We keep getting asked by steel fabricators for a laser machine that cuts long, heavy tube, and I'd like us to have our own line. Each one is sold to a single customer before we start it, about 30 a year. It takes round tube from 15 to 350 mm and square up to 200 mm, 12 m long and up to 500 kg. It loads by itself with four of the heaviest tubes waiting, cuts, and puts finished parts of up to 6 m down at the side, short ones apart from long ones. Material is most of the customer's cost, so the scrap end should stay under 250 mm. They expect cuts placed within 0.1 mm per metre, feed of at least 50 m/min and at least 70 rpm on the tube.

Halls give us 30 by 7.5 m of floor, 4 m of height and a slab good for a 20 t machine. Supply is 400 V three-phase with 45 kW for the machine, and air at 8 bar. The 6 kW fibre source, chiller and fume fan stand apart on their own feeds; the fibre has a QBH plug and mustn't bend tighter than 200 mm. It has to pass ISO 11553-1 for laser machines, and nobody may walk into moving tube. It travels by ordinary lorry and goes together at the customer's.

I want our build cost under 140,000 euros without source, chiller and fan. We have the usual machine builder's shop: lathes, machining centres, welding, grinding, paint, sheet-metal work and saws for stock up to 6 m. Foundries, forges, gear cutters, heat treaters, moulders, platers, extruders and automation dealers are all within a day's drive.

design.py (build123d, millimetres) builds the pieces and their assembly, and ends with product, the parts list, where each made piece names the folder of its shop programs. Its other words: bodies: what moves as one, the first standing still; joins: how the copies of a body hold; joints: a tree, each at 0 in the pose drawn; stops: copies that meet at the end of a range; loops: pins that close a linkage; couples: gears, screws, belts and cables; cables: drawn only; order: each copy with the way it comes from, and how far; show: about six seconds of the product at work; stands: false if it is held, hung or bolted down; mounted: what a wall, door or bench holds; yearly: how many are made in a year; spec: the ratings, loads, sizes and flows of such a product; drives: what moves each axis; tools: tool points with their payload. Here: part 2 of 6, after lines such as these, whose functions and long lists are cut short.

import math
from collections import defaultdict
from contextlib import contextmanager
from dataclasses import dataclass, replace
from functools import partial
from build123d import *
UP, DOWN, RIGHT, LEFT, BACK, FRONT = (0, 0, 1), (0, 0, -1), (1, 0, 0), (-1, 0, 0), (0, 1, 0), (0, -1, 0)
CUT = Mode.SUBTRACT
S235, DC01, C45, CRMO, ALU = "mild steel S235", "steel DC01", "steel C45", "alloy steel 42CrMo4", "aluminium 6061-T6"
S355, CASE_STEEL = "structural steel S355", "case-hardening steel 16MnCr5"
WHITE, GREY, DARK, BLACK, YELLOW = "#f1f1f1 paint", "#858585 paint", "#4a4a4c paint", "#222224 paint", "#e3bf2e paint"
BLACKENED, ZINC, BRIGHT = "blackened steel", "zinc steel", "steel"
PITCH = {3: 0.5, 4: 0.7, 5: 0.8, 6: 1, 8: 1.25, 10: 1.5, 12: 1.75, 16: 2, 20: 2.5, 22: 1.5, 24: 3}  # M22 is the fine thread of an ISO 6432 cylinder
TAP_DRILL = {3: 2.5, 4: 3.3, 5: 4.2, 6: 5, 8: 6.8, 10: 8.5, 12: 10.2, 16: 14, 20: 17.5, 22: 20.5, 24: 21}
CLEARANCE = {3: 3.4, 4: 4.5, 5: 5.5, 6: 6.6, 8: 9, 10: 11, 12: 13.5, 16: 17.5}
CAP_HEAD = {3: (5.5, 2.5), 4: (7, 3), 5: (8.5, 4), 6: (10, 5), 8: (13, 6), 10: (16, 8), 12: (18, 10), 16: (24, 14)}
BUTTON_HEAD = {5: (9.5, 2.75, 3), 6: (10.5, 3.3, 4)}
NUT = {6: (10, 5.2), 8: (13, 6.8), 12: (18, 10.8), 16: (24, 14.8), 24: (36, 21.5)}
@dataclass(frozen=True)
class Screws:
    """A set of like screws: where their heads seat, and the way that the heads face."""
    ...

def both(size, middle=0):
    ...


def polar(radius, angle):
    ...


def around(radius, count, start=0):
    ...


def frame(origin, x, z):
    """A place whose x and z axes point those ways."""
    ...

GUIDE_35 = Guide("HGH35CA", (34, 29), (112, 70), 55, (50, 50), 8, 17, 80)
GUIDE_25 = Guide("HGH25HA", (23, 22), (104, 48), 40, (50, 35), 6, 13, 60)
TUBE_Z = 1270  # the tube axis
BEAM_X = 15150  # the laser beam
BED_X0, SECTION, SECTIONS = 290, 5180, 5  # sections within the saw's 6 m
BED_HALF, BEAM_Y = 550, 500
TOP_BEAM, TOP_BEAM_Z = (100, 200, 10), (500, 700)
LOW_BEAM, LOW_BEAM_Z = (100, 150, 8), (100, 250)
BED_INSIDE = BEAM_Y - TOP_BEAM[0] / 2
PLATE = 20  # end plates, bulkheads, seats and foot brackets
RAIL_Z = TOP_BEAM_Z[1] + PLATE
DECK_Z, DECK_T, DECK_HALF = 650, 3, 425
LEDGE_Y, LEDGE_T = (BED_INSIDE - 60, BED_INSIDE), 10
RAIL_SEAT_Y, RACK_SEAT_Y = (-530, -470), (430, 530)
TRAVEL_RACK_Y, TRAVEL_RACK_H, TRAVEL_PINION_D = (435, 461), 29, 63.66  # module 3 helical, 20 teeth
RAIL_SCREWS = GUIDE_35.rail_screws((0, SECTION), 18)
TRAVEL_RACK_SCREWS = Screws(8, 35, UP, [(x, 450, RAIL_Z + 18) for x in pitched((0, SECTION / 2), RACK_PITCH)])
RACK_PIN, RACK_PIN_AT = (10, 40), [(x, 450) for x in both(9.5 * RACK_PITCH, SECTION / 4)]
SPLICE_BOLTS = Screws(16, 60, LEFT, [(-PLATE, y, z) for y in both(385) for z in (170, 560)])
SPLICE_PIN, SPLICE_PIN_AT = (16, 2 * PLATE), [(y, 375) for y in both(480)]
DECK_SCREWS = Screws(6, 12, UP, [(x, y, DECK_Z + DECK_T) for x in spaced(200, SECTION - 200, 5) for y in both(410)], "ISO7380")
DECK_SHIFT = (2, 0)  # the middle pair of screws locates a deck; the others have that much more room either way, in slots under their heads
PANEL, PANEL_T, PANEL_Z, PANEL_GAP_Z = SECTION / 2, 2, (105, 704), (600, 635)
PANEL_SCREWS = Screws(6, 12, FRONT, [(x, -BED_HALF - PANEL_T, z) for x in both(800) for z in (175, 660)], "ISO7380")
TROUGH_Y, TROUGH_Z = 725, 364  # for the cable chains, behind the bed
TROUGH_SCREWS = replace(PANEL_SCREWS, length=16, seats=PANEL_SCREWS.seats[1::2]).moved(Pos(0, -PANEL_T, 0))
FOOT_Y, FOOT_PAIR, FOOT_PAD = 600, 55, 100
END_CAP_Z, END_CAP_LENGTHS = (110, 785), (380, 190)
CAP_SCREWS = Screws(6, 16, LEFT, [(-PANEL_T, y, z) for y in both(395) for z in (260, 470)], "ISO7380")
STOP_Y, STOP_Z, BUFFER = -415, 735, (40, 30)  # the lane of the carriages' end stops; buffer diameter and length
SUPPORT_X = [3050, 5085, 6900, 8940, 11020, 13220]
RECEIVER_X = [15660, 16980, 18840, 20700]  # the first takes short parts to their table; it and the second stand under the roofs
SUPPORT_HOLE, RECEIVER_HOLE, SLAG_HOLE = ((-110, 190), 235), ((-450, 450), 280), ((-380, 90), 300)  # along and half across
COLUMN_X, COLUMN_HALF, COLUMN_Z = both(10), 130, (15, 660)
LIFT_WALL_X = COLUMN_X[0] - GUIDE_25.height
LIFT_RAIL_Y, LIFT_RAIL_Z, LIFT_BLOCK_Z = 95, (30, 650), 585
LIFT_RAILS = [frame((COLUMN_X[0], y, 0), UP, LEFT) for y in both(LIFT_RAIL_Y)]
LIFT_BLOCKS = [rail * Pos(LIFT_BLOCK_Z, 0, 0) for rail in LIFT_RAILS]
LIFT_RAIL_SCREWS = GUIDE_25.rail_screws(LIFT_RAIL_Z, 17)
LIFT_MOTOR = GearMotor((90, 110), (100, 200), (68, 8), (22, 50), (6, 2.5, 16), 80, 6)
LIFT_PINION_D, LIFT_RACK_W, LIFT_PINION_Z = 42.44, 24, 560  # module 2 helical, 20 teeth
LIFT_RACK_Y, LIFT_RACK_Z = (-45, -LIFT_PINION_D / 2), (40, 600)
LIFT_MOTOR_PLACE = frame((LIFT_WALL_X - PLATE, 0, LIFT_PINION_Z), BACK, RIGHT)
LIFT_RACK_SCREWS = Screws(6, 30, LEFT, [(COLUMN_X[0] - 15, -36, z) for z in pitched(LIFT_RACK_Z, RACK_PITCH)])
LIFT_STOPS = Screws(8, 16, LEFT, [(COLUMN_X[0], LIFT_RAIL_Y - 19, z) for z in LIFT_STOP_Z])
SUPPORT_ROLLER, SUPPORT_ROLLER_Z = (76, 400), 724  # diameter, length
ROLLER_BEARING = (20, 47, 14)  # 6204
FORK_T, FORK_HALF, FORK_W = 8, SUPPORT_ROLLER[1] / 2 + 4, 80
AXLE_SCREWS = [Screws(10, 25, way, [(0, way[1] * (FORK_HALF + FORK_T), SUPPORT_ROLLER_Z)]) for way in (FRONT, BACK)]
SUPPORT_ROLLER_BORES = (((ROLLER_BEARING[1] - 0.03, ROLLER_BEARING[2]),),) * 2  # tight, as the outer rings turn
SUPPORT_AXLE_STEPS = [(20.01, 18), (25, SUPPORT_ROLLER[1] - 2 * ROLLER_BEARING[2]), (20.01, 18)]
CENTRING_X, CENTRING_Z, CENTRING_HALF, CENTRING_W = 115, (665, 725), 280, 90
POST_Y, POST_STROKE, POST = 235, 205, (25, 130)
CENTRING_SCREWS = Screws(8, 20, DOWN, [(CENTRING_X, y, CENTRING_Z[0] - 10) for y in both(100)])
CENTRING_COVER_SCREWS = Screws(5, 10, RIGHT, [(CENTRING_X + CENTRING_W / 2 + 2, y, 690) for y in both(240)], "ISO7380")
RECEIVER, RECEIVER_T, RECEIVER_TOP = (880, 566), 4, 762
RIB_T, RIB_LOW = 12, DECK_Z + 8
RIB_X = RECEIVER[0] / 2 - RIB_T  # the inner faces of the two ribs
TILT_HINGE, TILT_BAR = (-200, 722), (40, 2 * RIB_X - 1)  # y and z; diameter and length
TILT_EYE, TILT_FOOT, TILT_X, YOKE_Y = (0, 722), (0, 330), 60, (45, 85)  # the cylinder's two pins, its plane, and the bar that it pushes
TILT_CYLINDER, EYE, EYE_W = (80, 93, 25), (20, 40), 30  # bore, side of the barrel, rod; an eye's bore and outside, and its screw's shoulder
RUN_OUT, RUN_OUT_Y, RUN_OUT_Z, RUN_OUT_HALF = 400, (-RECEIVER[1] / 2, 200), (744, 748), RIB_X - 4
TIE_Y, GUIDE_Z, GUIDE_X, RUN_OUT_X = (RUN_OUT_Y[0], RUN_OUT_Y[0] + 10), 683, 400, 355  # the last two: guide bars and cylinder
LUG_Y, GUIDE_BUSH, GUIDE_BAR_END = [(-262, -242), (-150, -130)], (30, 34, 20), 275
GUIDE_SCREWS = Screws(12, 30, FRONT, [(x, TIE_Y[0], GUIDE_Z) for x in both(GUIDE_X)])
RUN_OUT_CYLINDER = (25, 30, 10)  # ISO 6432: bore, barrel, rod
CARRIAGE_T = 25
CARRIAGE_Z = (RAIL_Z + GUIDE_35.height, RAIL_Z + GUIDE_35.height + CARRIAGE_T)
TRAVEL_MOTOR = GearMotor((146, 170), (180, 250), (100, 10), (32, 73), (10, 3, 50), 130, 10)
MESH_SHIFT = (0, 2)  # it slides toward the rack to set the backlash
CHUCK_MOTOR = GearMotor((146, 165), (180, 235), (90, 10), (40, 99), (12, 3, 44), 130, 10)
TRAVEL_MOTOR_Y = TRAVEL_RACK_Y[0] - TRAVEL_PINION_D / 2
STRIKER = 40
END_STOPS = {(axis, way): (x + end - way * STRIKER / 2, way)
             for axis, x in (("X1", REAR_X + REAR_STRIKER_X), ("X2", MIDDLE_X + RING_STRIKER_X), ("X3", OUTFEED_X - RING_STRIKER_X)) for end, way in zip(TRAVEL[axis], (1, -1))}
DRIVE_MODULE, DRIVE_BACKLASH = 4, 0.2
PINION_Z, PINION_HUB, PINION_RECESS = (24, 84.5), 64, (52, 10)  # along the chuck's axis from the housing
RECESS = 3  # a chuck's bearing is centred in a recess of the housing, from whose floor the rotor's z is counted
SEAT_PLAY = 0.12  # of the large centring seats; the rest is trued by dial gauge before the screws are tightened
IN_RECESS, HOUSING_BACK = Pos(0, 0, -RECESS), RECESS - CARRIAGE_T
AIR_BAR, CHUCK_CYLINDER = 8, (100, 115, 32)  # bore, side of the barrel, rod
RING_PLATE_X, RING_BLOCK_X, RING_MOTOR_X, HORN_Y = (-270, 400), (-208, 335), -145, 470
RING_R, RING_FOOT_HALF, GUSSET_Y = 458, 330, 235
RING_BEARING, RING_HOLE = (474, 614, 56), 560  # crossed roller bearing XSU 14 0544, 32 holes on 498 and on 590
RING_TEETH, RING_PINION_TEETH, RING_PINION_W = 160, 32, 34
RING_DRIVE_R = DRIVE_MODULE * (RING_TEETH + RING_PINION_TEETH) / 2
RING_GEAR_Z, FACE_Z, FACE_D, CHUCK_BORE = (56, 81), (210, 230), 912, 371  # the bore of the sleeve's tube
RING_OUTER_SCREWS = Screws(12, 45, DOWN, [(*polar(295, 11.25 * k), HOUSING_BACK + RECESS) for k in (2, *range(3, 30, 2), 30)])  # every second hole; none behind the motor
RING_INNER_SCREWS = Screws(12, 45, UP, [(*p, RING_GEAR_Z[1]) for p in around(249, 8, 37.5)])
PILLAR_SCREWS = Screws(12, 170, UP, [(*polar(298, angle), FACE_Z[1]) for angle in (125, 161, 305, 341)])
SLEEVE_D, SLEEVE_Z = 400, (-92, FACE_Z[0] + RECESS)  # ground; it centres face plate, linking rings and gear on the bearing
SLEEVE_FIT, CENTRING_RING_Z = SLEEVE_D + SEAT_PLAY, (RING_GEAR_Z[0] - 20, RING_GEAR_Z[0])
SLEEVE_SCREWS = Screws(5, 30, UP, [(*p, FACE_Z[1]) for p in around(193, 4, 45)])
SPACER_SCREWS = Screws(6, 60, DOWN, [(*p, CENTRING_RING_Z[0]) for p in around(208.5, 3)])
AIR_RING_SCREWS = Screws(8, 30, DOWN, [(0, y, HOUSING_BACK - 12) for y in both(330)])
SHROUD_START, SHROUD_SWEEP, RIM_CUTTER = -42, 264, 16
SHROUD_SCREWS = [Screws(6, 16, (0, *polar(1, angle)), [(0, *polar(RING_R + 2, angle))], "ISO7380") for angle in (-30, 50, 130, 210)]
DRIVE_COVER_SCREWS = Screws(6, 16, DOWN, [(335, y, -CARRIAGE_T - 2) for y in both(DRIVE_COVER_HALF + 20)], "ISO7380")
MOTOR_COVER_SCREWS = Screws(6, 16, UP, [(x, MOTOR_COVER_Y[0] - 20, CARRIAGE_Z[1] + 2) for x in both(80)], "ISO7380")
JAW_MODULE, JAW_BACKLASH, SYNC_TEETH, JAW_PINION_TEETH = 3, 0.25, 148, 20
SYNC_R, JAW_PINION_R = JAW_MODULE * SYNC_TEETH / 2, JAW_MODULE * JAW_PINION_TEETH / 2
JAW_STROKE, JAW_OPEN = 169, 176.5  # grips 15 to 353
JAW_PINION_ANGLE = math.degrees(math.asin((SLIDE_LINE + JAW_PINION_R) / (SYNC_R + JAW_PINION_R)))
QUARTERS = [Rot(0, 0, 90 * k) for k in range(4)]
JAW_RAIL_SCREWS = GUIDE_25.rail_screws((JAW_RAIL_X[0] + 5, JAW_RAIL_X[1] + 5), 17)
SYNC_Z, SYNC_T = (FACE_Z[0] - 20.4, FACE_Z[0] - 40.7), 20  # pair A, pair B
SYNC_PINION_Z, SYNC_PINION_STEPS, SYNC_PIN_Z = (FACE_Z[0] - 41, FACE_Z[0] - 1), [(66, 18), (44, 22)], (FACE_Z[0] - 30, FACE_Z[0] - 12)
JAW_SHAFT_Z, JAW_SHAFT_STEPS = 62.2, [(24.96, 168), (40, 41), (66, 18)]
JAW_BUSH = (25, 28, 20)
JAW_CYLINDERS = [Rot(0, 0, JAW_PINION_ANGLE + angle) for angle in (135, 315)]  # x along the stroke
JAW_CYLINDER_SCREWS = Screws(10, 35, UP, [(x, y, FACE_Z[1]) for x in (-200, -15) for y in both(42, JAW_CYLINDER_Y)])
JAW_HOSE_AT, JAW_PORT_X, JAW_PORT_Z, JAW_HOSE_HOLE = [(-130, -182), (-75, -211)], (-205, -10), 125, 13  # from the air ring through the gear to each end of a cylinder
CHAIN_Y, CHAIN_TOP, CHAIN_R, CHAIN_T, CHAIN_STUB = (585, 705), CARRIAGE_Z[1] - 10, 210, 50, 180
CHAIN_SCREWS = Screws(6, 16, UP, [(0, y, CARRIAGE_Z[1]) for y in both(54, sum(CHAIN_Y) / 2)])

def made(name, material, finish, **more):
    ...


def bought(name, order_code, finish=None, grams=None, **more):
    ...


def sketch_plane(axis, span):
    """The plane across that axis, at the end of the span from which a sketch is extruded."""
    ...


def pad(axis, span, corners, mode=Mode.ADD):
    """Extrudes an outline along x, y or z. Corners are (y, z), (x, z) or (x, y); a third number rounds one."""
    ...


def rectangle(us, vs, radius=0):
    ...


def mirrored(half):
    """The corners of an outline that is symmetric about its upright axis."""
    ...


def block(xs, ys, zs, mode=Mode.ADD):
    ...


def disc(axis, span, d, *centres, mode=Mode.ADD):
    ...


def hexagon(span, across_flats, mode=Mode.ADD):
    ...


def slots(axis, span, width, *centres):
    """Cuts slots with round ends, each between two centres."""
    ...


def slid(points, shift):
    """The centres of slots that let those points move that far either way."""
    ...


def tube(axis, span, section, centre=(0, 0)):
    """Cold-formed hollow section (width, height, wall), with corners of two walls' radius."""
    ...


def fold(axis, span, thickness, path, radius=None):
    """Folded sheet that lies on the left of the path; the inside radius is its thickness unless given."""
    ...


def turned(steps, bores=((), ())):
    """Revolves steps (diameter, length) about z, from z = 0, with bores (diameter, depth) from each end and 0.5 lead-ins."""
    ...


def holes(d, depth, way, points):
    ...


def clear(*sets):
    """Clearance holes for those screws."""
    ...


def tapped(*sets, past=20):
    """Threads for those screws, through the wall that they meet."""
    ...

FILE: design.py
def tapped_blind(*sets):
    """Threads two pitches deeper than the screws reach, drilled three pitches deeper again."""
    for screws in sets:
        core, depth = TAP_DRILL[screws.d], screws.length + 2 * PITCH[screws.d]
        floor = depth + 3 * PITCH[screws.d]
        holes(screws.d, depth, screws.way, screws.seats)
        holes(core, floor, screws.way, screws.seats)
        with Locations(*[Plane(seat, z_dir=screws.way).offset(-floor) for seat in screws.seats]):
            Cone(0, core / 2, 0.3 * core, align=(Align.CENTER, Align.CENTER, Align.MAX), mode=CUT)


def sunk(screws, depth):
    """Clearance holes with counterbores, in a bought part."""
    clear(screws)
    holes(CAP_HEAD[screws.d][0] + 1, depth, tuple(-w for w in screws.way), screws.seats)


def spur_gear(span, module, count, backlash):
    """Adds a 20 degree involute gear about z; a tooth space is centred on +x."""
    pitch, step = module * count / 2, 360 / count
    base, root, tip = pitch * math.cos(math.radians(20)), pitch - 1.25 * module, pitch + module
    roll = lambda r: math.sqrt((r / base) ** 2 - 1) - math.acos(base / r)
    half = lambda r: math.degrees((math.pi * module + 2 * backlash) / (4 * pitch) + roll(max(r, base)) - roll(pitch))
    knee = root + 0.38 * module
    start = max(base, knee)
    radii = [start, (start + tip) / 2, tip]
    foot = half(start) - math.degrees((0.2 if base < root else 0.12) * module / root)  # the hob's root fillet, as a chamfer
    flank = [(r, half(start)) for r in dict.fromkeys((start, knee))] + [(root, foot)]
    with BuildLine(mode=Mode.PRIVATE) as tooth:
        Polyline(*[polar(*p) for p in flank], *[polar(r, -angle) for r, angle in reversed(flank)])
        for side in (1, -1):
            ThreePointArc(*[polar(r, side * half(r)) for r in radii])
        ThreePointArc(polar(tip, half(tip)), polar(tip, step / 2), polar(tip, step - half(tip)))
    outline = Wire([edge.rotate(Axis.Z, step * k) for k in range(count) for edge in tooth.edges()])
    extrude(Pos(0, 0, span[0]) * Face(outline), amount=span[1] - span[0], dir=UP, clean=False)


def rack_teeth(span, module, line, side, spaces, backlash):
    """Cuts tooth spaces at the x values given, into a bar along x whose teeth face +y (side 1) or -y, with its pitch line at y = line."""
    wide = lambda height: math.pi * module / 4 + backlash / 2 + height * math.tan(math.radians(20))
    with BuildSketch(sketch_plane("z", span)) as gaps:
        with Locations(*[(x, line) for x in spaces]):
            Polygon(*mirrored([(wide(-1.25 * module), -1.25 * module * side), (wide(module + 1), (module + 1) * side)])[::side], align=None)
    extrude(gaps.sketch, amount=abs(span[1] - span[0]), dir=UP, mode=CUT)


def keyway(span, motor):
    """DIN 6885 keyway toward +x for that motor's shaft."""
    block((0, motor.shaft[0] / 2 + motor.key[1] + 0.3), both(motor.key[0] / 2), span, CUT)


# ---------------------------------------------------------------- Standard parts that several units share


def make_cap_screw(d, length):
    head, key = CAP_HEAD[d]
    with BuildPart() as screw:
        disc("z", (-length, 0), d)
        disc("z", (0, d), head)
        hexagon((0.45 * d, d), key, CUT)
    return screw.part


def make_button_screw(d, length):
    head, height, key = BUTTON_HEAD[d]
    with BuildPart() as screw:
        with BuildSketch(Plane.XZ):
            Polygon((0, -length), (d / 2, -length), (d / 2, 0), (head / 2, 0), (head / 2, 0.2 * height), (0.4 * head, 0.65 * height), (0.24 * head, height), (0, height), align=None)
        revolve(axis=Axis.Z)
        hexagon((0.4 * height, height), key, CUT)
    return screw.part


def make_set_screw(d, length):
    with BuildPart() as screw:
        disc("z", (-length, 0), d)
        hexagon((-0.4 * d, 0), d / 2, CUT)
    return screw.part


SCREW_KINDS = {"ISO4762": ("Screw", BLACKENED, make_cap_screw), "ISO7380": ("Button screw", ZINC, make_button_screw), "ISO4026": ("Set screw", BLACKENED, make_set_screw)}


def make_nut(d):
    with BuildPart() as nut:
        hexagon((0, NUT[d][1]), NUT[d][0])
        disc("z", (0, NUT[d][1]), d, mode=CUT)
    return nut.part


def rail_outline(guide, play=0.0):
    """The rail's section with its two ball grooves."""
    half, height = guide.rail[0] / 2 + play, guide.rail[1]
    return mirrored([(half, -play), (half, 0.35 * height), (half - 0.12 * height, 0.45 * height), (half - 0.12 * height, 0.6 * height), (half, 0.72 * height), (half, height + play)])


def profile_rail(guide, span, screws):
    with BuildPart() as rail:
        pad("x", span, rail_outline(guide))
        sunk(screws, guide.rail[1])
    return rail.part


def ball_block(guide):
    (length, width), under = guide.block, round(0.14 * guide.height, 1)
    with BuildPart() as runner:
        block(both(0.36 * length), both(width / 2), (under, guide.height))
        block(both(length / 2), both(width / 2 - 0.5), (under, guide.height - 1))  # end caps with scrapers
        pad("x", both(length), rail_outline(guide, 0.04), CUT)
        holes(guide.screw, 2 * guide.screw, UP, guide.block_screws(0).seats)
    return runner.part


def block_threads(guide):
    return guide.block_screws(0).threads(0, 2 * guide.screw)


def gear_motor_case(unit):
    (reducer, geared), (flange, length) = unit.reducer, unit.motor
    end, half = -geared - length, flange / 2
    octagon = lambda size, corner: mirrored([(size - corner, -size), (size, corner - size), (size, size - corner), (size - corner, size)])
    with BuildPart() as case:
        disc("z", (0, unit.pilot[1]), unit.pilot[0] - 0.03)
        disc("z", (-geared + 25, 0), reducer)  # planetary stages
        pad("z", (-geared - 15, -geared + 25), octagon(half, 0.12 * flange))  # adapter and motor flange
        pad("z", (end + 35, -geared - 15), octagon(half - 2, 0.22 * flange))  # stator, and brake where it has one
        disc("z", (end, end + 35), 0.7 * flange)  # absolute encoder
        disc("x", (half - 3, half + 22), 28, (0, end + 55))  # power and feedback socket
        disc("z", (-geared + 30, unit.pilot[1]), unit.shaft[0] + 0.1, mode=CUT)
        holes(unit.screw, 2.2 * unit.screw, UP, unit.screws(0).seats)
    return case.part


def gear_motor_shaft(unit):
    (d, length), (wide, high, long) = unit.shaft, unit.key
    with BuildPart() as shaft:
        disc("z", (-unit.reducer[1] + 30.1, length), d - 0.02)
        disc("z", (unit.pilot[1] + 0.5, length - long - 6), d + 6)
        block((0, d / 2 + high), both(wide / 2 - 0.01), (length - long - 2, length - 2))
        holes(unit.screw, 3 * unit.screw, UP, [(0, 0, length)])
    return shaft.part


def gear_motor(name, order_code, unit, finish, grams):
    """Lists the case and the output shaft of one bought gear motor."""
    bought(name, order_code, finish, grams, threads=unit.screws(0).threads(0, 2.2 * unit.screw))(partial(gear_motor_case, unit))
    bought(name + " shaft", order_code, BRIGHT, round(0.006 * unit.shaft[0] ** 2 * (unit.shaft[1] + unit.reducer[1]), -1), threads=Screws(unit.screw, 0, UP, [(0, 0, unit.shaft[1])]).threads(0, 3 * unit.screw))(partial(gear_motor_shaft, unit))


def set_pinion(unit, pitch_d, width, web=6, hub=None):
    """The pinion of a bought rack set, drawn to its pitch circle on the end of that motor's shaft; a hub takes the key's whole length."""
    end = unit.shaft[1]
    with BuildPart() as pinion:
        disc("z", (end + web - width, end + web), pitch_d - 0.2)
        if hub:
            disc("z", (end - unit.key[2] - 6, end), hub)
        disc("z", (0, end), unit.shaft[0], mode=CUT)
        keyway((0, end), unit)
        clear(unit.end_screw(web))
    return pinion.part


def shoulder_screw(d, length, thread):
    """ISO 7379; the origin is under the head."""
    with BuildPart() as screw:
        disc("z", (0, 0.7 * d), 1.5 * d)
        disc("z", (-length, 0), d - 0.05)
        disc("z", (-length - 1.4 * thread, -length), thread)
        hexagon((0.2 * d, 0.7 * d), d / 2, CUT)
    return screw.part


def male_thread(d, start, end, x=0, y=0):
    return [{"male": True, "d": d, "pitch": PITCH[d], "from": [x, y, start], "to": [x, y, end]}]


def plain_ring(bore, outside, width):
    with BuildPart() as ring:
        disc("z", (0, width), outside)
        disc("z", (0, width), bore, mode=CUT)
    return ring.part


def dowel(d, length):
    with BuildPart() as pin:
        turned([(d, length)])
    return pin.part


# ---------------------------------------------------------------- Bed


def panel_screws():
    """The panel screws of one side of a section."""
    return PANEL_SCREWS.moved(*[Pos(x, 0, 0) for x in (PANEL / 2, 1.5 * PANEL)]).moved(Pos(-SECTION / 2, BEAM_Y, 0))


@made("Top beam", S235, DARK)
def make_top_beam():
    with BuildPart() as beam:
        tube("x", both(SECTION / 2 - PLATE), TOP_BEAM, (0, sum(TOP_BEAM_Z) / 2))
        tapped(panel_screws())
    return beam.part


@made("Low beam", S235, DARK)
def make_low_beam():
    with BuildPart() as beam:
        tube("x", both(SECTION / 2 - PLATE), LOW_BEAM, (0, sum(LOW_BEAM_Z) / 2))
        tapped(panel_screws())
    return beam.part


@made("Bed end plate", S235, DARK)
def make_bed_end_plate():
    top, deck = TOP_BEAM_Z[1], DECK_Z - LEDGE_T
    with BuildPart() as plate:
        pad("x", (-PLATE, 0), mirrored([(BED_HALF, LOW_BEAM_Z[0]), (BED_HALF, top), (BED_INSIDE, top), (BED_INSIDE, deck), (330, deck), (330, 280, 60)]))
        clear(SPLICE_BOLTS)
        disc("x", (-PLATE, 0), SPLICE_PIN[0], *SPLICE_PIN_AT, mode=CUT)  # reamed with the next section's plate, once both are level
        tapped(CAP_SCREWS.moved(Pos(-PLATE, 0, 0)))
    return plate.part


@bought("Splice pin", f"ISO2338 {SPLICE_PIN[0]}x{SPLICE_PIN[1]}")
def make_splice_pin():
    return dowel(*SPLICE_PIN)


def bulkhead_web():
    """A cross wall between the four beams, with a hole for cables at each side."""
    half = [(BED_INSIDE, LOW_BEAM_Z[0]), (BED_INSIDE, LOW_BEAM_Z[1]), (BED_HALF - 5, LOW_BEAM_Z[1]), (BED_HALF - 5, TOP_BEAM_Z[0]), (BED_INSIDE, TOP_BEAM_Z[0]), (BED_INSIDE, DECK_Z - LEDGE_T)]
    pad("x", (-PLATE, 0), mirrored(half))
    disc("x", (-PLATE, 0), 140, *[(y, 375) for y in both(300)], mode=CUT)


@made("Bulkhead", S235, DARK)
def make_bulkhead():
    with BuildPart() as wall:
        bulkhead_web()
        pad("x", (-PLATE, 0), rectangle(both(170), (220, 530), 50), CUT)
    return wall.part


@made("Rail seat", S235, GREY)
def make_rail_seat():
    with BuildPart() as seat:  # ground flat and drilled on the welded section
        block(both(SECTION / 2), RAIL_SEAT_Y, (TOP_BEAM_Z[1], RAIL_Z))
        tapped(RAIL_SCREWS.moved(Pos(-SECTION / 2, -BEAM_Y, RAIL_Z)))
    return seat.part


@made("Rack seat", S235, GREY)
def make_rack_seat():
    with BuildPart() as seat:  # ground flat and drilled on the welded section
        block(both(SECTION / 2), RACK_SEAT_Y, (TOP_BEAM_Z[1], RAIL_Z))
        tapped(RAIL_SCREWS.moved(Pos(-SECTION / 2, BEAM_Y, RAIL_Z)), TRAVEL_RACK_SCREWS.moved(Pos(-SECTION / 2, 0, 0), Pos()))
        disc("z", (TOP_BEAM_Z[1], RAIL_Z), RACK_PIN[0], *[(start + x, y) for start in (-SECTION / 2, 0) for x, y in RACK_PIN_AT], mode=CUT)
    return seat.part


@made("Deck ledge", S235, DARK)
def make_deck_ledge():
    with BuildPart() as ledge:  # drilled on the welded section, with the seats
        block(both(SECTION / 2 - PLATE), LEDGE_Y, (DECK_Z - LEDGE_T, DECK_Z))
        tapped(DECK_SCREWS.moved(Pos(-SECTION / 2, 0, 0)))
    return ledge.part


def stop_brackets():
    return [x - way * BUFFER[1] + PLATE * (way < 0) for x, way in END_STOPS.values()]


def deck_plate(section):
    """The deck of one section, open over each lift and under the beam."""
    start = BED_X0 + section * SECTION
    openings = [*[(x, SUPPORT_HOLE) for x in SUPPORT_X], *[(x, RECEIVER_HOLE) for x in RECEIVER_X], (BEAM_X, SLAG_HOLE)]
    middle = [seat for seat in DECK_SCREWS.seats if math.isclose(seat[0], SECTION / 2)]
    others = [seat[:2] for seat in DECK_SCREWS.seats if seat not in middle]
    with BuildPart() as deck:
        block((1, SECTION - 1), both(DECK_HALF), (DECK_Z, DECK_Z + DECK_T))
        for x, ((before, after), half) in openings:
            if start < x + after and x + before < start + SECTION:
                pad("z", (DECK_Z, DECK_Z + DECK_T), rectangle((x + before - start, x + after - start), both(half), 15), CUT)
        for x in stop_brackets():
            block((x - start - PLATE - 5, x - start + 5), (-DECK_HALF, STOP_Y + 30), (DECK_Z, DECK_Z + DECK_T), CUT)
        clear(replace(DECK_SCREWS, seats=middle))
        slots("z", (DECK_Z, DECK_Z + DECK_T), CLEARANCE[DECK_SCREWS.d], *slid(others, DECK_SHIFT))
    return deck.part


DECKS = ["Rear deck", "Infeed deck", "Cutting deck", "Receiver deck", "Outfeed deck"]


@made(DECKS[0], S235, GREY)
def make_rear_deck():
    return deck_plate(0)


@made(DECKS[1], S235, GREY)
def make_infeed_deck():
    return deck_plate(1)


@made(DECKS[2], S235, GREY)
def make_cutting_deck():
    return deck_plate(2)


@made(DECKS[3], S235, GREY)
def make_receiver_deck():
    return deck_plate(3)


@made(DECKS[4], S235, GREY)
def make_outfeed_deck():
    return deck_plate(4)


@made("Side panel", DC01, WHITE)
def make_side_panel():
    face = -BED_HALF - PANEL_T
    with BuildPart() as panel:
        fold("x", both(PANEL / 2 - 1), PANEL_T, [(RAIL_SEAT_Y[0] - 8, PANEL_Z[1]), (face, PANEL_Z[1]), (face, PANEL_Z[0])])
        for xs in ((-PANEL / 2 + 15, -8), (8, PANEL / 2 - 15)):  # the slots under the top band
            pad("y", (face, -BED_HALF), rectangle(xs, PANEL_GAP_Z, 3), CUT)
        clear(PANEL_SCREWS)
    return panel.part


def trough(half):
    wall = -BED_HALF - PANEL_T
    with BuildPart() as channel:
        fold("x", both(half), PANEL_T, [(-TROUGH_Y, TROUGH_Z + 80), (-TROUGH_Y, TROUGH_Z), (wall, TROUGH_Z), (wall, PANEL_Z[1] - 20)], 3)
        clear(TROUGH_SCREWS)
    return channel.part


@made("Chain trough", DC01, WHITE)
def make_chain_trough():
    return trough(PANEL / 2 - 1)


@made("Short trough", DC01, WHITE)
def make_short_trough():
    return trough(PANEL / 2 - END_CAP_LENGTHS[0] - 10)


@made("Foot bracket", S235, DARK)
def make_foot_bracket():
    with BuildPart() as bracket:
        pad("z", (LOW_BEAM_Z[0] - PLATE, LOW_BEAM_Z[0]), rectangle(both(100), (BED_INSIDE - 10, FOOT_Y + 40), 12))
        holes(24, PLATE, UP, [(x, FOOT_Y, LOW_BEAM_Z[0]) for x in both(FOOT_PAIR)])
    return bracket.part


@bought("Levelling foot", "levelling foot M24 x 110, pad 100", DARK, 1500, threads=male_thread(24, 25, 135))
def make_levelling_foot():
    with BuildPart() as foot:
        with BuildSketch(Plane.XZ):
            Polygon((0, 0), (FOOT_PAD / 2, 0), (FOOT_PAD / 2, 12), (20, 25), (12, 25), (12, 135), (0, 135), align=None)
        revolve(axis=Axis.Z)
    return foot.part


@bought("Bed rail", "profile rail HGR35, 5180 long", BRIGHT, 32600)
def make_bed_rail():
    return profile_rail(GUIDE_35, (0.05, SECTION - 0.05), RAIL_SCREWS)


TRAVEL_RACK_SET = "helical rack set, module 3, hardened and ground, with 20-tooth pinions"


@bought("Travel rack", TRAVEL_RACK_SET, BLACKENED, 15300)
def make_travel_rack():
    with BuildPart() as rack:  # drawn to its pitch line
        block((0.05, SECTION / 2 - 0.05), TRAVEL_RACK_Y, (RAIL_Z, RAIL_Z + TRAVEL_RACK_H))
        sunk(TRAVEL_RACK_SCREWS, TRAVEL_RACK_H)
        disc("z", (RAIL_Z, RAIL_Z + TRAVEL_RACK_H), RACK_PIN[0], *RACK_PIN_AT, mode=CUT)
    return rack.part


@bought("Rack pin", f"ISO2338 {RACK_PIN[0]}x{RACK_PIN[1]}")
def make_rack_pin():
    return dowel(*RACK_PIN)


def end_cap_hood(length):
    half = BED_HALF + 2 * PANEL_T + 2
    with BuildPart() as hood:
        fold("x", (0, length), PANEL_T, [(half, END_CAP_Z[0]), (half, END_CAP_Z[1]), (-half, END_CAP_Z[1]), (-half, END_CAP_Z[0])])
    return hood.part


@made("Rear end cap", DC01, WHITE)
def make_rear_end_cap():
    return end_cap_hood(END_CAP_LENGTHS[0])


@made("Outfeed end cap", DC01, WHITE)
def make_outfeed_end_cap():
    return end_cap_hood(END_CAP_LENGTHS[1])


@made("End cap face", DC01, WHITE)
def make_end_cap_face():
    half = BED_HALF + 2 * PANEL_T + 2
    with BuildPart() as face:
        pad("x", (-PANEL_T, 0), mirrored([(half, END_CAP_Z[0]), (half, END_CAP_Z[1], 4)]))
        clear(CAP_SCREWS)
    return face.part


@made("Stop bracket", S235, DARK)
def make_stop_bracket():
    with BuildPart() as bracket:
        pad("x", (-PLATE, 0), [(-BED_INSIDE, DECK_Z), (STOP_Y + 25, DECK_Z), (STOP_Y + 25, STOP_Z + 25, 10), (-BED_INSIDE, STOP_Z + 25, 10)])
        holes(10, PLATE, RIGHT, [(0, STOP_Y, STOP_Z)])
    return bracket.part


@bought("Buffer", "polyurethane buffer 40 x 30, M10 stud", "#c9a227 plastic", 60, threads=male_thread(10, 0, -18))
def make_buffer():
    with BuildPart() as buffer:
        disc("z", (0, BUFFER[1]), BUFFER[0])
        chamfer(buffer.edges().sort_by(Axis.Z)[-1], 4)
        disc("z", (-18, 0), 10)
    return buffer.part


# ---------------------------------------------------------------- Lifts, supports and receiving plates

LIFT_RACK_SET = "helical rack set, module 2, 560 long, with 20-tooth pinion"
gear_motor("Lift motor", "servo motor 1 kW 3.2 N m with brake and absolute encoder, on planetary gearbox 25:1", LIFT_MOTOR, BLACK, 9500)


@made("Lift bulkhead", S235, DARK)
def make_lift_bulkhead():
    here = Pos(-LIFT_WALL_X, 0, 0)
    with BuildPart() as wall:
        bulkhead_web()
        disc("x", (-PLATE, 0), LIFT_MOTOR.pilot[0], (0, LIFT_PINION_Z), mode=CUT)
        clear(GUIDE_25.block_screws(PLATE).moved(*LIFT_BLOCKS).moved(here), LIFT_MOTOR.screws(PLATE).moved(here * LIFT_MOTOR_PLACE))
    return wall.part


def column_holes():
    tapped(LIFT_RAIL_SCREWS.moved(*LIFT_RAILS), LIFT_RACK_SCREWS, LIFT_STOPS)


@made("Support column", S235, BLACK)
def make_support_column():
    with BuildPart() as column:
        pad("x", COLUMN_X, rectangle(both(COLUMN_HALF), COLUMN_Z))
        column_holes()
    return column.part


@made("Receiver column", S235, BLACK)
def make_receiver_column():
    (y, z), (low, high) = TILT_HINGE, COLUMN_Z
    with BuildPart() as column:
        pad("x", COLUMN_X, [(-COLUMN_HALF, low), (COLUMN_HALF, low), (COLUMN_HALF, high), (-90, high, 30), (y + 45, z, 10), (y - 28, z), (y - 22, z - 60, 20), (-COLUMN_HALF, z - 150)])
        disc("x", COLUMN_X, TILT_BAR[0], TILT_HINGE, mode=CUT)  # the hinge bar's saddle
        column_holes()
    return column.part


@made("Eye boss", S235, BLACK)
def make_eye_boss():
    span = (COLUMN_X[1], TILT_X - EYE_W / 2)
    with BuildPart() as boss:
        disc("x", span, 50, TILT_FOOT)
        disc("x", span, 16, TILT_FOOT, mode=CUT)
    return boss.part


@bought("Lift rail", "profile rail HGR25, 620 long", BRIGHT, 2000)
def make_lift_rail():
    return profile_rail(GUIDE_25, LIFT_RAIL_Z, LIFT_RAIL_SCREWS)


@bought("Block 25", "ball block HGH25HA", BRIGHT, 690, threads=block_threads(GUIDE_25))
def make_block_25():
    return ball_block(GUIDE_25)


@bought("Lift rack", LIFT_RACK_SET, BLACKENED, 2300)
def make_lift_rack():
    with BuildPart() as rack:  # drawn to its pitch line
        block((COLUMN_X[0] - LIFT_RACK_W, COLUMN_X[0]), LIFT_RACK_Y, LIFT_RACK_Z)
        sunk(LIFT_RACK_SCREWS, LIFT_RACK_W)
    return rack.part


@bought("Lift pinion", LIFT_RACK_SET, BLACKENED, 220)
def make_lift_pinion():
    return set_pinion(LIFT_MOTOR, LIFT_PINION_D, 22, 3)


@made("Roller fork", S235, BLACK)
def make_roller_fork():
    half, top = FORK_HALF + FORK_T, SUPPORT_ROLLER_Z + 25
    with BuildPart() as fork:
        fold("x", both(FORK_W / 2), FORK_T, [(-half, top), (-half, COLUMN_Z[1]), (half, COLUMN_Z[1]), (half, top)], 10)
        clear(*AXLE_SCREWS)
    return fork.part


@made("Support roller", C45, BLACKENED)
def make_support_roller():
    with BuildPart() as roller:
        turned([SUPPORT_ROLLER], SUPPORT_ROLLER_BORES)
        disc("z", (0, SUPPORT_ROLLER[1]), 40, mode=CUT)
    return roller.part


def axle(steps, screws, through):
    """A roller's axle, tapped at both ends."""
    length = sum(step[1] for step in steps)
    with BuildPart() as shaft:
        turned(steps)
        tapped_blind(replace(screws, way=DOWN, seats=[(0, 0, -through)]), replace(screws, way=UP, seats=[(0, 0, length + through)]))
    return shaft.part


@made("Support axle", C45, BLACKENED)
def make_support_axle():
    return axle(SUPPORT_AXLE_STEPS, AXLE_SCREWS[0], FORK_T)


@bought("Roller bearing inner ring", "BEARING 6204")
def make_roller_bearing_inner_ring():
    return plain_ring(ROLLER_BEARING[0], 28.6, ROLLER_BEARING[2])


@bought("Roller bearing outer ring", "BEARING 6204")
def make_roller_bearing_outer_ring():
    return plain_ring(28.7, *ROLLER_BEARING[1:])


@made("Centring shelf", S235, BLACK)
def make_centring_shelf():
    with BuildPart() as shelf:
        pad("z", (CENTRING_Z[0] - 10, CENTRING_Z[0]), rectangle((FORK_W / 2 + 15, CENTRING_X + CENTRING_W / 2), both(COLUMN_HALF), 8))
        clear(CENTRING_SCREWS)
    return shelf.part


@made("Shelf bracket", S235, BLACK)
def make_shelf_bracket():
    top, tip = CENTRING_Z[0] - 10, CENTRING_X + CENTRING_W / 2 - 10
    with BuildPart() as bracket:
        pad("y", both(5), [(COLUMN_X[1], top - 120), (COLUMN_X[1] + 20, top - 120), (tip, top - 20), (tip, top), (COLUMN_X[1], top)])
    return bracket.part


CENTRING_UNIT = "centring air cylinder, bore 40, with two carriages tied by rack and gear, 2 x 205 stroke"


@bought("Centring slide", CENTRING_UNIT, "aluminium", 6500, threads=CENTRING_SCREWS.threads(10, 24) + CENTRING_COVER_SCREWS.threads(2, 14))
def make_centring_slide():
    with BuildPart() as slide:
        block(both(CENTRING_W / 2, CENTRING_X), both(CENTRING_HALF), CENTRING_Z)
        for side in (1, -1):  # a T-slot for each carriage
            ys = (side * (POST_Y - POST_STROKE - 29.5), side * (POST_Y + 29.5))
            block(both(30, CENTRING_X), ys, (CENTRING_Z[1] - 25, CENTRING_Z[1] - 8), CUT)
            block(both(20, CENTRING_X), ys, (CENTRING_Z[1] - 8, CENTRING_Z[1]), CUT)
        block(both(15, CENTRING_X), both(CENTRING_HALF - 10), (CENTRING_Z[1] - 40, CENTRING_Z[1] - 25), CUT)  # room for the racks
        tapped(CENTRING_SCREWS, CENTRING_COVER_SCREWS, past=4)
    return slide.part


@bought("Centring carriage", CENTRING_UNIT, BLACKENED, 600, threads=male_thread(10, CENTRING_Z[1] + 20, CENTRING_Z[1] + 35))
def make_centring_carriage():
    with BuildPart() as carriage:
        block(both(29.95), both(29.5), (CENTRING_Z[1] - 24.95, CENTRING_Z[1] - 8.05))
        block(both(19.9), both(29.5), (CENTRING_Z[1] - 8.05, CENTRING_Z[1] + 20))
        block((0.5, 14), (-29.5, POST_Y + 20), (CENTRING_Z[1] - 39, CENTRING_Z[1] - 25.1))  # its rack
        block((0.5, 14), both(29.5), (CENTRING_Z[1] - 26, CENTRING_Z[1] - 24))
        disc("z", (CENTRING_Z[1] + 20, CENTRING_Z[1] + 35), 10)
    return carriage.part


@made("Centring post", C45, BLACKENED)
def make_centring_post():
    with BuildPart() as post:
        turned([POST])
        tapped_blind(Screws(10, 15, DOWN, [(0, 0, 0)]))
    return post.part


@made("Centring cover", DC01, YELLOW)
def make_centring_cover():
    (left, right), top = both(CENTRING_W / 2 + 2, CENTRING_X), CENTRING_Z[1] + 30
    with BuildPart() as cover:
        fold("y", both(CENTRING_HALF + 10), 2, [(right, CENTRING_Z[0] + 5), (right, top), (left - 0.5, top), (left - 0.5, CENTRING_Z[0] + 5)])
        pad("z", (top - 2, top), rectangle(both(POST[0] / 2 + 3, CENTRING_X), both(POST_Y + 20), 10), CUT)
        clear(replace(CENTRING_COVER_SCREWS, length=0))
    return cover.part


@made("Hinge bar", S355, BLACK)
def make_hinge_bar():
    with BuildPart() as bar:
        disc("x", both(TILT_BAR[1] / 2), TILT_BAR[0])
        tapped_blind(*[Screws(16, 23, way, [(way[0] * TILT_BAR[1] / 2, 0, 0)]) for way in (LEFT, RIGHT)])
    return bar.part


@made("Receiving plate", S235, "#cfcfcf paint")
def make_receiving_plate():
    half = RECEIVER[1] / 2
    with BuildPart() as plate:
        fold("x", both(RECEIVER[0] / 2), RECEIVER_T, [(half, RECEIVER_TOP - 32), (half, RECEIVER_TOP), (-half, RECEIVER_TOP)])
    return plate.part


@made("Hinge rib", S235, BLACK)
def make_hinge_rib():
    top, front, back = RECEIVER_TOP - RECEIVER_T, -RECEIVER[1] / 2, RECEIVER[1] / 2 - 10
    with BuildPart() as rib:
        pad("x", (0, RIB_T), [(front, top), (front + 12, RIB_LOW, 8), (LUG_Y[1][1] + 10, RIB_LOW, 20), (YOKE_Y[1] + 15, TILT_EYE[1] - 26), (back, top - 20), (back, top)])
        disc("x", (0, RIB_T), EYE[0], TILT_HINGE, mode=CUT)
    return rib.part


@made("Tilt yoke", S355, BLACK)
def make_tilt_yoke():
    with BuildPart() as yoke:
        block(both(RIB_X), YOKE_Y, both(20, TILT_EYE[1]))
    return yoke.part


@made("Cylinder rib", S235, BLACK)
def make_cylinder_rib():
    span = (TILT_X + EYE_W / 2, TILT_X + EYE_W / 2 + 25)
    with BuildPart() as rib:
        block(span, (TILT_EYE[0] - 22, YOKE_Y[0]), both(20, TILT_EYE[1]))
        disc("x", span, 16, TILT_EYE, mode=CUT)
    return rib.part


@bought("Hinge screw", "shoulder screw ISO 7379 20 x 13, M16", BLACKENED, 150, threads=male_thread(16, -13, -35))
def make_hinge_screw():
    return shoulder_screw(EYE[0], 13, 16)


@bought("Eye screw", f"shoulder screw ISO 7379 20 x {EYE_W}, M16", BLACKENED, 190, threads=male_thread(16, -EYE_W, -EYE_W - 22))
def make_eye_screw():
    return shoulder_screw(EYE[0], EYE_W, 16)


TILT_CYLINDER_NAME = f"air cylinder, bore {TILT_CYLINDER[0]}, stroke 125, with eyes at both ends and check valves"


@bought("Tilt cylinder", TILT_CYLINDER_NAME, "aluminium", 3600)
def make_tilt_cylinder():
    bore, side, rod = TILT_CYLINDER
    with BuildPart() as barrel:  # along z from its lower pin
        disc("x", both(EYE_W / 2 - 0.5), EYE[1])
        block(both(EYE_W / 2 - 0.5), both(18), (0, 32))
        pad("z", (30, 270), rectangle(both(side / 2), both(side / 2), 8))
        disc("z", (60, 240), bore, mode=CUT)
        disc("z", (240, 270), rod + 0.1, mode=CUT)
        disc("x", both(EYE_W), EYE[0], mode=CUT)
    return barrel.part


@bought("Tilt cylinder rod", TILT_CYLINDER_NAME, "chrome", 1700)
def make_tilt_cylinder_rod():
    shut = TILT_EYE[1] - TILT_FOOT[1]
    with BuildPart() as rod:  # down z from its eye
        disc("x", both(EYE_W / 2 - 0.5), EYE[1])
        disc("z", (115 - shut, -12), TILT_CYLINDER[2])
        disc("z", (60 - shut, 115 - shut), TILT_CYLINDER[0] - 0.1)
        disc("x", both(EYE_W), EYE[0], mode=CUT)
    return rod.part


def guide_lug(inner, threads):
    """As the back one on the right rib, from its front face."""
    span = (0, GUIDE_BUSH[2])
    with BuildPart() as lug:
        block((inner, RIB_X), span, both(GUIDE_Z - RIB_LOW, GUIDE_Z))
        disc("y", span, GUIDE_BUSH[1], (GUIDE_X, GUIDE_Z), mode=CUT)
        for d, x in threads:
            disc("y", span, d, (x, GUIDE_Z), mode=CUT)
    return lug.part


@made("Guide lug", S235, BLACK)
def make_guide_lug():
    return guide_lug(GUIDE_X - 26, [])


@made("Cylinder lug", S235, BLACK)
def make_cylinder_lug():
    return guide_lug(RUN_OUT_X - 22, [(22, RUN_OUT_X)])


@bought("Guide bush", "wrapped plain bush 30 x 34 x 20", "bronze", 35)
def make_guide_bush():
    return plain_ring(GUIDE_BUSH[0] + 0.06, *GUIDE_BUSH[1:])


@made("Guide bar", "hardened shaft steel", BRIGHT)
def make_guide_bar():
    with BuildPart() as bar:
        disc("y", (TIE_Y[1], GUIDE_BAR_END), GUIDE_BUSH[0], (GUIDE_X, GUIDE_Z))
        tapped_blind(GUIDE_SCREWS)
    return bar.part


@made("Run-out sheet", S235, "#cfcfcf paint")
def make_run_out_sheet():
    with BuildPart() as sheet:
        pad("z", RUN_OUT_Z, rectangle(both(RUN_OUT_HALF), RUN_OUT_Y))
    return sheet.part


@made("Run-out tie", S235, BLACK)
def make_run_out_tie():
    with BuildPart() as tie:
        block(both(RUN_OUT_HALF), TIE_Y, (RUN_OUT_Z[0] - 80, RUN_OUT_Z[0]))
        clear(GUIDE_SCREWS)
        disc("y", TIE_Y, RUN_OUT_CYLINDER[2], (RUN_OUT_X, GUIDE_Z), mode=CUT)
    return tie.part

RUN_OUT_NAME = f"round air cylinder ISO 6432, bore {RUN_OUT_CYLINDER[0]}, stroke {RUN_OUT}"
RUN_OUT_PISTON = (-30 - RUN_OUT - 20, -30 - RUN_OUT)  # drawn in


@bought("Run-out cylinder", RUN_OUT_NAME, "aluminium", 520, threads=male_thread(22, 0, GUIDE_BUSH[2]))
def make_run_out_cylinder():
    bore, outside, rod = RUN_OUT_CYLINDER
    with BuildPart() as barrel:  # z = 0 is the shoulder behind its threaded nose
        disc("z", (RUN_OUT_PISTON[0] - 25, 0), outside)
        disc("z", (0, GUIDE_BUSH[2]), 22)
        disc("z", (RUN_OUT_PISTON[0], RUN_OUT_PISTON[1] + RUN_OUT), bore, mode=CUT)
        disc("z", (RUN_OUT_PISTON[1], GUIDE_BUSH[2]), rod + 0.1, mode=CUT)
    return barrel.part


@bought("Run-out cylinder rod", RUN_OUT_NAME, "chrome", 330, threads=male_thread(10, *[LUG_Y[0][1] - y for y in TIE_Y[::-1]]))
def make_run_out_cylinder_rod():
    with BuildPart() as rod:
        disc("z", RUN_OUT_PISTON, RUN_OUT_CYLINDER[0] - 0.1)
        disc("z", (RUN_OUT_PISTON[1], LUG_Y[0][1] - TIE_Y[0]), RUN_OUT_CYLINDER[2])
    return rod.part


# ---------------------------------------------------------------- Carriages

gear_motor("Travel motor", "servo motor 4.4 kW 18 N m with absolute encoder, on planetary gearbox 10:1", TRAVEL_MOTOR, BLACK, 39000)
gear_motor("Chuck motor", "servo motor 4.4 kW 15 N m with absolute encoder, on planetary gearbox 7:1", CHUCK_MOTOR, BLACK, 36000)


def carriage_blocks(xs, ys=both(BEAM_Y)):
    return [Pos(x, y, RAIL_Z) for x in xs for y in ys]


def travel_motor_place(x):
    return frame((x, TRAVEL_MOTOR_Y, CARRIAGE_Z[1]), BACK, DOWN)


def travel_motor_slots(x):
    """The centres of the oblong seat and of the four slots for the screws."""
    return slid([(x, TRAVEL_MOTOR_Y), *[seat[:2] for seat in TRAVEL_MOTOR.screws(0).moved(travel_motor_place(x)).seats]], MESH_SHIFT)


def travel_motor_holes(x, milled):
    seat, *screws = travel_motor_slots(x)
    slots("z", CARRIAGE_Z, TRAVEL_MOTOR.pilot[0] - (0 if milled else 1), seat)
    if milled:
        slots("z", CARRIAGE_Z, CLEARANCE[TRAVEL_MOTOR.screw], *screws)


@bought("Block 35", "ball block HGH35CA", BRIGHT, 1450, threads=block_threads(GUIDE_35))
def make_block_35():
    return ball_block(GUIDE_35)


@bought("Travel pinion", TRAVEL_RACK_SET, BLACKENED, 930)
def make_travel_pinion():
    return set_pinion(TRAVEL_MOTOR, TRAVEL_PINION_D, 28, hub=54)


@made("Striker", S235, WHITE)
def make_striker():
    with BuildPart() as striker:
        block(both(STRIKER / 2), both(20, STOP_Y), (STOP_Z - 20, CARRIAGE_Z[0]))
    return striker.part


@made("Chain bracket", S235, WHITE)
def make_chain_bracket():
    with BuildPart() as bracket:
        pad("z", (CHAIN_TOP, CARRIAGE_Z[1]), [(-30, BED_HALF + 10), (30, BED_HALF + 10), (30, CHAIN_Y[1] + 10, 8), (-30, CHAIN_Y[1] + 10, 8)])
        clear(CHAIN_SCREWS)
    return bracket.part


@bought("Chain bend", "energy chain 120 x 50, radius 185: moving end and bend", "#1c1c1e plastic", 1800, threads=CHAIN_SCREWS.threads(10, 22))
def make_chain_bend():
    def band(inset, ys, mode):
        outside, inside, middle = CHAIN_R - inset, CHAIN_R - CHAIN_T + inset, CHAIN_TOP - CHAIN_R
        pad("y", ys, [(30, middle + outside), (-CHAIN_STUB - outside, middle + outside, outside - 1), (-CHAIN_STUB - outside, middle - outside, outside - 1), (30, middle - outside),
                      (30, middle - inside), (-CHAIN_STUB - inside, middle - inside, inside - 1), (-CHAIN_STUB - inside, middle + inside, inside - 1), (30, middle + inside)], mode)

    with BuildPart() as chain:
        band(0, CHAIN_Y, Mode.ADD)
        band(4, (CHAIN_Y[0] + 12, CHAIN_Y[1] - 12), CUT)
        with Locations(Plane((-CHAIN_STUB, sum(CHAIN_Y) / 2, CHAIN_TOP - CHAIN_R), x_dir=UP, z_dir=FRONT)):
            with PolarLocations(CHAIN_R - CHAIN_T / 2, 9, 10, 180):  # gaps between the cross bars
                Box(CHAIN_T + 10, 22, CHAIN_Y[1] - CHAIN_Y[0] - 24, mode=CUT)
        tapped(CHAIN_SCREWS, past=6)
    return chain.part


def drive_pinion(teeth, width):
    """Keyed on the chuck motor's shaft; z = 0 is the end of its hub."""
    length = PINION_Z[1] - PINION_Z[0]
    with BuildPart() as pinion:
        spur_gear((length - width, length), DRIVE_MODULE, teeth, DRIVE_BACKLASH)
        turned([(PINION_HUB, length)])
        disc("z", (0, length), CHUCK_MOTOR.shaft[0], mode=CUT)
        disc("z", (length - PINION_RECESS[1], length), PINION_RECESS[0], mode=CUT)
        keyway((0, length), CHUCK_MOTOR)
    return pinion.part


def gear_plate(span, module, count, backlash, teeth):
    """A gear cut from plate, or its blank before hobbing."""
    spur_gear(span, module, count, backlash) if teeth else disc("z", span, module * (count + 2))


def pinion_steps(teeth, width):
    return [(PINION_HUB, PINION_Z[1] - PINION_Z[0] - width), (DRIVE_MODULE * (teeth + 2), width)]


def pinion_bores(stock):
    """As turned, with that much a side left for grinding."""
    return ((CHUCK_MOTOR.shaft[0] - 2 * stock, PINION_Z[1] - PINION_Z[0]),), (PINION_RECESS,)


@made("Pinion washer", S235, BLACKENED)
def make_pinion_washer():
    return plain_ring(CLEARANCE[CHUCK_MOTOR.screw], PINION_RECESS[0] - 2, 5)


def bearing_outer_ring(bearing):
    bore, outside, width = bearing
    disc("z", (0, width - 1), outside - 0.02)
    disc("z", (0, width), (bore + outside) / 2 + 0.1, mode=CUT)
    disc("z", both(8, width / 2), (bore + outside) / 2 + 12.1, mode=CUT)  # the rollers' track


def bearing_inner_ring(bearing):
    bore, outside, width = bearing
    disc("z", (1, width), (bore + outside) / 2)
    disc("z", both(7.95, width / 2), (bore + outside) / 2 + 12)  # the crossed rollers
    disc("z", (0, width), bore, mode=CUT)


# ---------------------------------------------------------------- Ring chucks

RING_CHUCK = frame((CARRIAGE_T / 2, 0, 0), FRONT, RIGHT)  # the chuck's frame, from the middle of the housing plate
RING_DRIVE = Pos(RING_DRIVE_R, 0, -CARRIAGE_T) * Rot(0, 0, 180)
RING_BEARING_NAME = "crossed roller bearing XSU 14 0544, sealed"


@made("Carriage plate", S235, WHITE)
def make_carriage_plate(milled=True):
    (back, front), side = RING_PLATE_X, BED_HALF + 10
    with BuildPart() as plate:
        pad("z", CARRIAGE_Z, [(back, -side, 20), (front, -side, 20), (front, -400, 20), (150, -300, 40), (150, 300, 40), (front, 400, 20), (front, side, 20), (back, side, 20)])
        pad("z", CARRIAGE_Z, rectangle((back + 70, -90), both(170), 40), CUT)
        travel_motor_holes(RING_MOTOR_X, milled)
        clear(GUIDE_35.block_screws(CARRIAGE_T).moved(*carriage_blocks(RING_BLOCK_X)))
        tapped(MOTOR_COVER_SCREWS.moved(Pos(RING_MOTOR_X, 0, 0)))
        if milled:  # for the buffers between the two ring carriages
            tapped_blind(Screws(10, 18, RIGHT, [(front, y, sum(CARRIAGE_Z) / 2) for y in both(HORN_Y)]))
    return plate.part


def shroud_gap():
    """The sector at the bottom that the shroud leaves open."""
    return [(0, 0), *[polar(2 * RING_R, angle) for angle in (SHROUD_START + SHROUD_SWEEP, -90, SHROUD_START)]]


@made("Chuck housing", S235, WHITE)
def make_chuck_housing(milled=True):
    span = both(CARRIAGE_T / 2)
    with BuildPart() as housing:
        disc("x", span, 2 * RING_R + 1)
        block(span, both(RING_FOOT_HALF), (CARRIAGE_Z[1] - TUBE_Z, 0))
        if milled:
            with BuildSketch(sketch_plane("x", span)) as rim:  # the shroud's seat
                Circle(RING_R + RIM_CUTTER)
                Circle(RING_R, mode=CUT)
                Polygon(*shroud_gap(), align=None, mode=CUT)
                with Locations(*[polar(RING_R + RIM_CUTTER / 2, SHROUD_START + turn) for turn in (0, SHROUD_SWEEP)]):
                    Circle(RIM_CUTTER / 2)
            extrude(rim.sketch, amount=CARRIAGE_T, dir=RIGHT, mode=CUT)
            for face in span:  # on both faces, as the two carriages are mirror images
                disc("x", both(RECESS, face), RING_BEARING[1] + SEAT_PLAY, mode=CUT)
        disc("x", span, RING_HOLE, mode=CUT)
        disc("x", span, CHUCK_MOTOR.pilot[0], (-RING_DRIVE_R, 0), mode=CUT)
        clear(RING_OUTER_SCREWS.moved(RING_CHUCK * Pos(0, 0, -2 * RECESS)), CHUCK_MOTOR.screws(CARRIAGE_T).moved(RING_CHUCK * RING_DRIVE))
        tapped(AIR_RING_SCREWS.moved(RING_CHUCK * IN_RECESS), DRIVE_COVER_SCREWS.moved(RING_CHUCK))
        if milled:
            tapped_blind(*SHROUD_SCREWS)
    return housing.part


@made("Housing gusset", S235, WHITE)
def make_housing_gusset():
    foot = CARRIAGE_Z[1]
    with BuildPart() as gusset:
        pad("y", both(10), [(-CARRIAGE_T, foot), (-CARRIAGE_T, foot + 230), (-CARRIAGE_T - 30, foot + 230), (RING_PLATE_X[0] + 15, foot + 25), (RING_PLATE_X[0] + 15, foot)])
    return gusset.part


@bought("Ring bearing outer ring", RING_BEARING_NAME, BRIGHT, 22000, threads=RING_OUTER_SCREWS.threads(19, 51))
def make_ring_bearing_outer_ring():
    with BuildPart() as ring:
        bearing_outer_ring(RING_BEARING)
        tapped(RING_OUTER_SCREWS, past=6)
    return ring.part


@bought("Ring bearing inner ring", RING_BEARING_NAME, BRIGHT, 22000, threads=RING_INNER_SCREWS.threads(25, 51))
def make_ring_bearing_inner_ring():
    with BuildPart() as ring:
        bearing_inner_ring(RING_BEARING)
        tapped(RING_INNER_SCREWS, past=6)
    return ring.part


def jaw_pinion_centres():
    return around(SYNC_R + JAW_PINION_R, 4, JAW_PINION_ANGLE)


def hose_holes():
    return [tuple((turn * Pos(spot)).position)[:2] for turn in JAW_CYLINDERS for spot in JAW_HOSE_AT]


@made("Ring gear", CRMO, BLACKENED)
def make_ring_gear(teeth=True):
    with BuildPart() as gear:
        gear_plate(RING_GEAR_Z, DRIVE_MODULE, RING_TEETH, DRIVE_BACKLASH, teeth)
        disc("z", RING_GEAR_Z, SLEEVE_FIT, mode=CUT)
        disc("z", RING_GEAR_Z, JAW_BUSH[1], *jaw_pinion_centres(), mode=CUT)
        disc("z", RING_GEAR_Z, JAW_HOSE_HOLE, *hose_holes(), mode=CUT)
        clear(RING_INNER_SCREWS, SPACER_SCREWS)
        tapped(PILLAR_SCREWS)
    return gear.part


@made("Centring ring", S235, BLACKENED)
def make_centring_ring():
    with BuildPart() as ring:  # between the bearing's bore and the sleeve
        disc("z", CENTRING_RING_Z, RING_BEARING[0] - SEAT_PLAY)
        disc("z", CENTRING_RING_Z, SLEEVE_FIT, mode=CUT)
        disc("z", CENTRING_RING_Z, JAW_HOSE_HOLE, *hose_holes(), mode=CUT)
        clear(SPACER_SCREWS)
    return ring.part


@made("Ring pinion", CRMO, BLACKENED)
def make_ring_pinion():
    return drive_pinion(RING_PINION_TEETH, RING_PINION_W)


@made("Face plate", S235, DARK)
def make_face_plate(milled=True):
    with BuildPart() as plate:
        disc("z", FACE_Z, FACE_D)
        disc("z", FACE_Z, CHUCK_BORE, mode=CUT)
        if milled:
            disc("z", SLEEVE_Z, SLEEVE_FIT, mode=CUT)
        disc("z", FACE_Z, JAW_BUSH[1], *jaw_pinion_centres(), mode=CUT)
        clear(PILLAR_SCREWS, SLEEVE_SCREWS, JAW_CYLINDER_SCREWS.moved(*JAW_CYLINDERS))
        tapped(JAW_RAIL_SCREWS.moved(*[turn * Pos(0, 0, FACE_Z[1]) for turn in QUARTERS]))
    return plate.part


@made("Chuck sleeve", S235, BLACKENED)
def make_chuck_sleeve():
    with BuildPart() as sleeve:
        disc("z", SLEEVE_Z, SLEEVE_D)
        disc("z", SLEEVE_Z, CHUCK_BORE, mode=CUT)
        tapped_blind(SLEEVE_SCREWS)
    return sleeve.part


@made("Ring spacer", S235, BLACKENED)
def make_ring_spacer():
    with BuildPart() as spacer:
        span = (RING_GEAR_Z[1], SYNC_Z[1] - 0.3)
        disc("z", span, SLEEVE_D + 32)
        disc("z", span, SLEEVE_D + 2, mode=CUT)
        tapped_blind(SPACER_SCREWS)
    return spacer.part


@made("Rotor pillar", C45, BLACKENED)
def make_rotor_pillar():
    with BuildPart() as pillar:
        turned([(30, FACE_Z[0] - RING_GEAR_Z[1])])
        disc("z", (0, FACE_Z[0]), CLEARANCE[12], mode=CUT)
    return pillar.part


@made("Linking ring", C45, BLACKENED)
def make_linking_ring(teeth=True):
    with BuildPart() as ring:
        gear_plate((0, SYNC_T), JAW_MODULE, SYNC_TEETH, JAW_BACKLASH, teeth)
        disc("z", (0, SYNC_T), SLEEVE_FIT, mode=CUT)
        disc("z", (0, SYNC_T), CLEARANCE[5], *around(SLEEVE_D / 2 + 9, 6), mode=CUT)  # to hold it on the router
    return ring.part


@made("Linking pinion", CRMO, BLACKENED)
def make_linking_pinion():
    length = SYNC_PINION_Z[1] - SYNC_PINION_Z[0]
    with BuildPart() as pinion:
        spur_gear((0, SYNC_PINION_STEPS[0][1]), JAW_MODULE, JAW_PINION_TEETH, JAW_BACKLASH)
        turned([(SYNC_PINION_STEPS[1][0], length)])
        disc("z", (0, length), JAW_BUSH[0], mode=CUT)
        disc("x", both(40), 8, (0, SYNC_PIN_Z[1] - SYNC_PINION_Z[0]), mode=CUT)
    return pinion.part


@made("Jaw pinion shaft", CRMO, BLACKENED)
def make_jaw_pinion_shaft():
    length = sum(step[1] for step in JAW_SHAFT_STEPS)
    with BuildPart() as shaft:
        spur_gear((length - JAW_SHAFT_STEPS[-1][1], length), JAW_MODULE, JAW_PINION_TEETH, JAW_BACKLASH)
        turned([*JAW_SHAFT_STEPS[:-1], (JAW_SHAFT_STEPS[1][0] + 2, JAW_SHAFT_STEPS[-1][1])])
        disc("x", both(40), 8, *[(0, z - JAW_SHAFT_Z) for z in SYNC_PIN_Z], mode=CUT)
    return shaft.part


@bought("Jaw bush", "wrapped plain bush 25 x 28 x 20", "bronze", 20)
def make_jaw_bush():
    return plain_ring(*JAW_BUSH)


@bought("Pinion pin", "ISO2338 8x40")
def make_pinion_pin():
    return dowel(8, 40)


JAW_CYLINDER_NAME = f"guided air cylinder, bore {CHUCK_CYLINDER[0]}, stroke {JAW_STROKE}, with check valves"
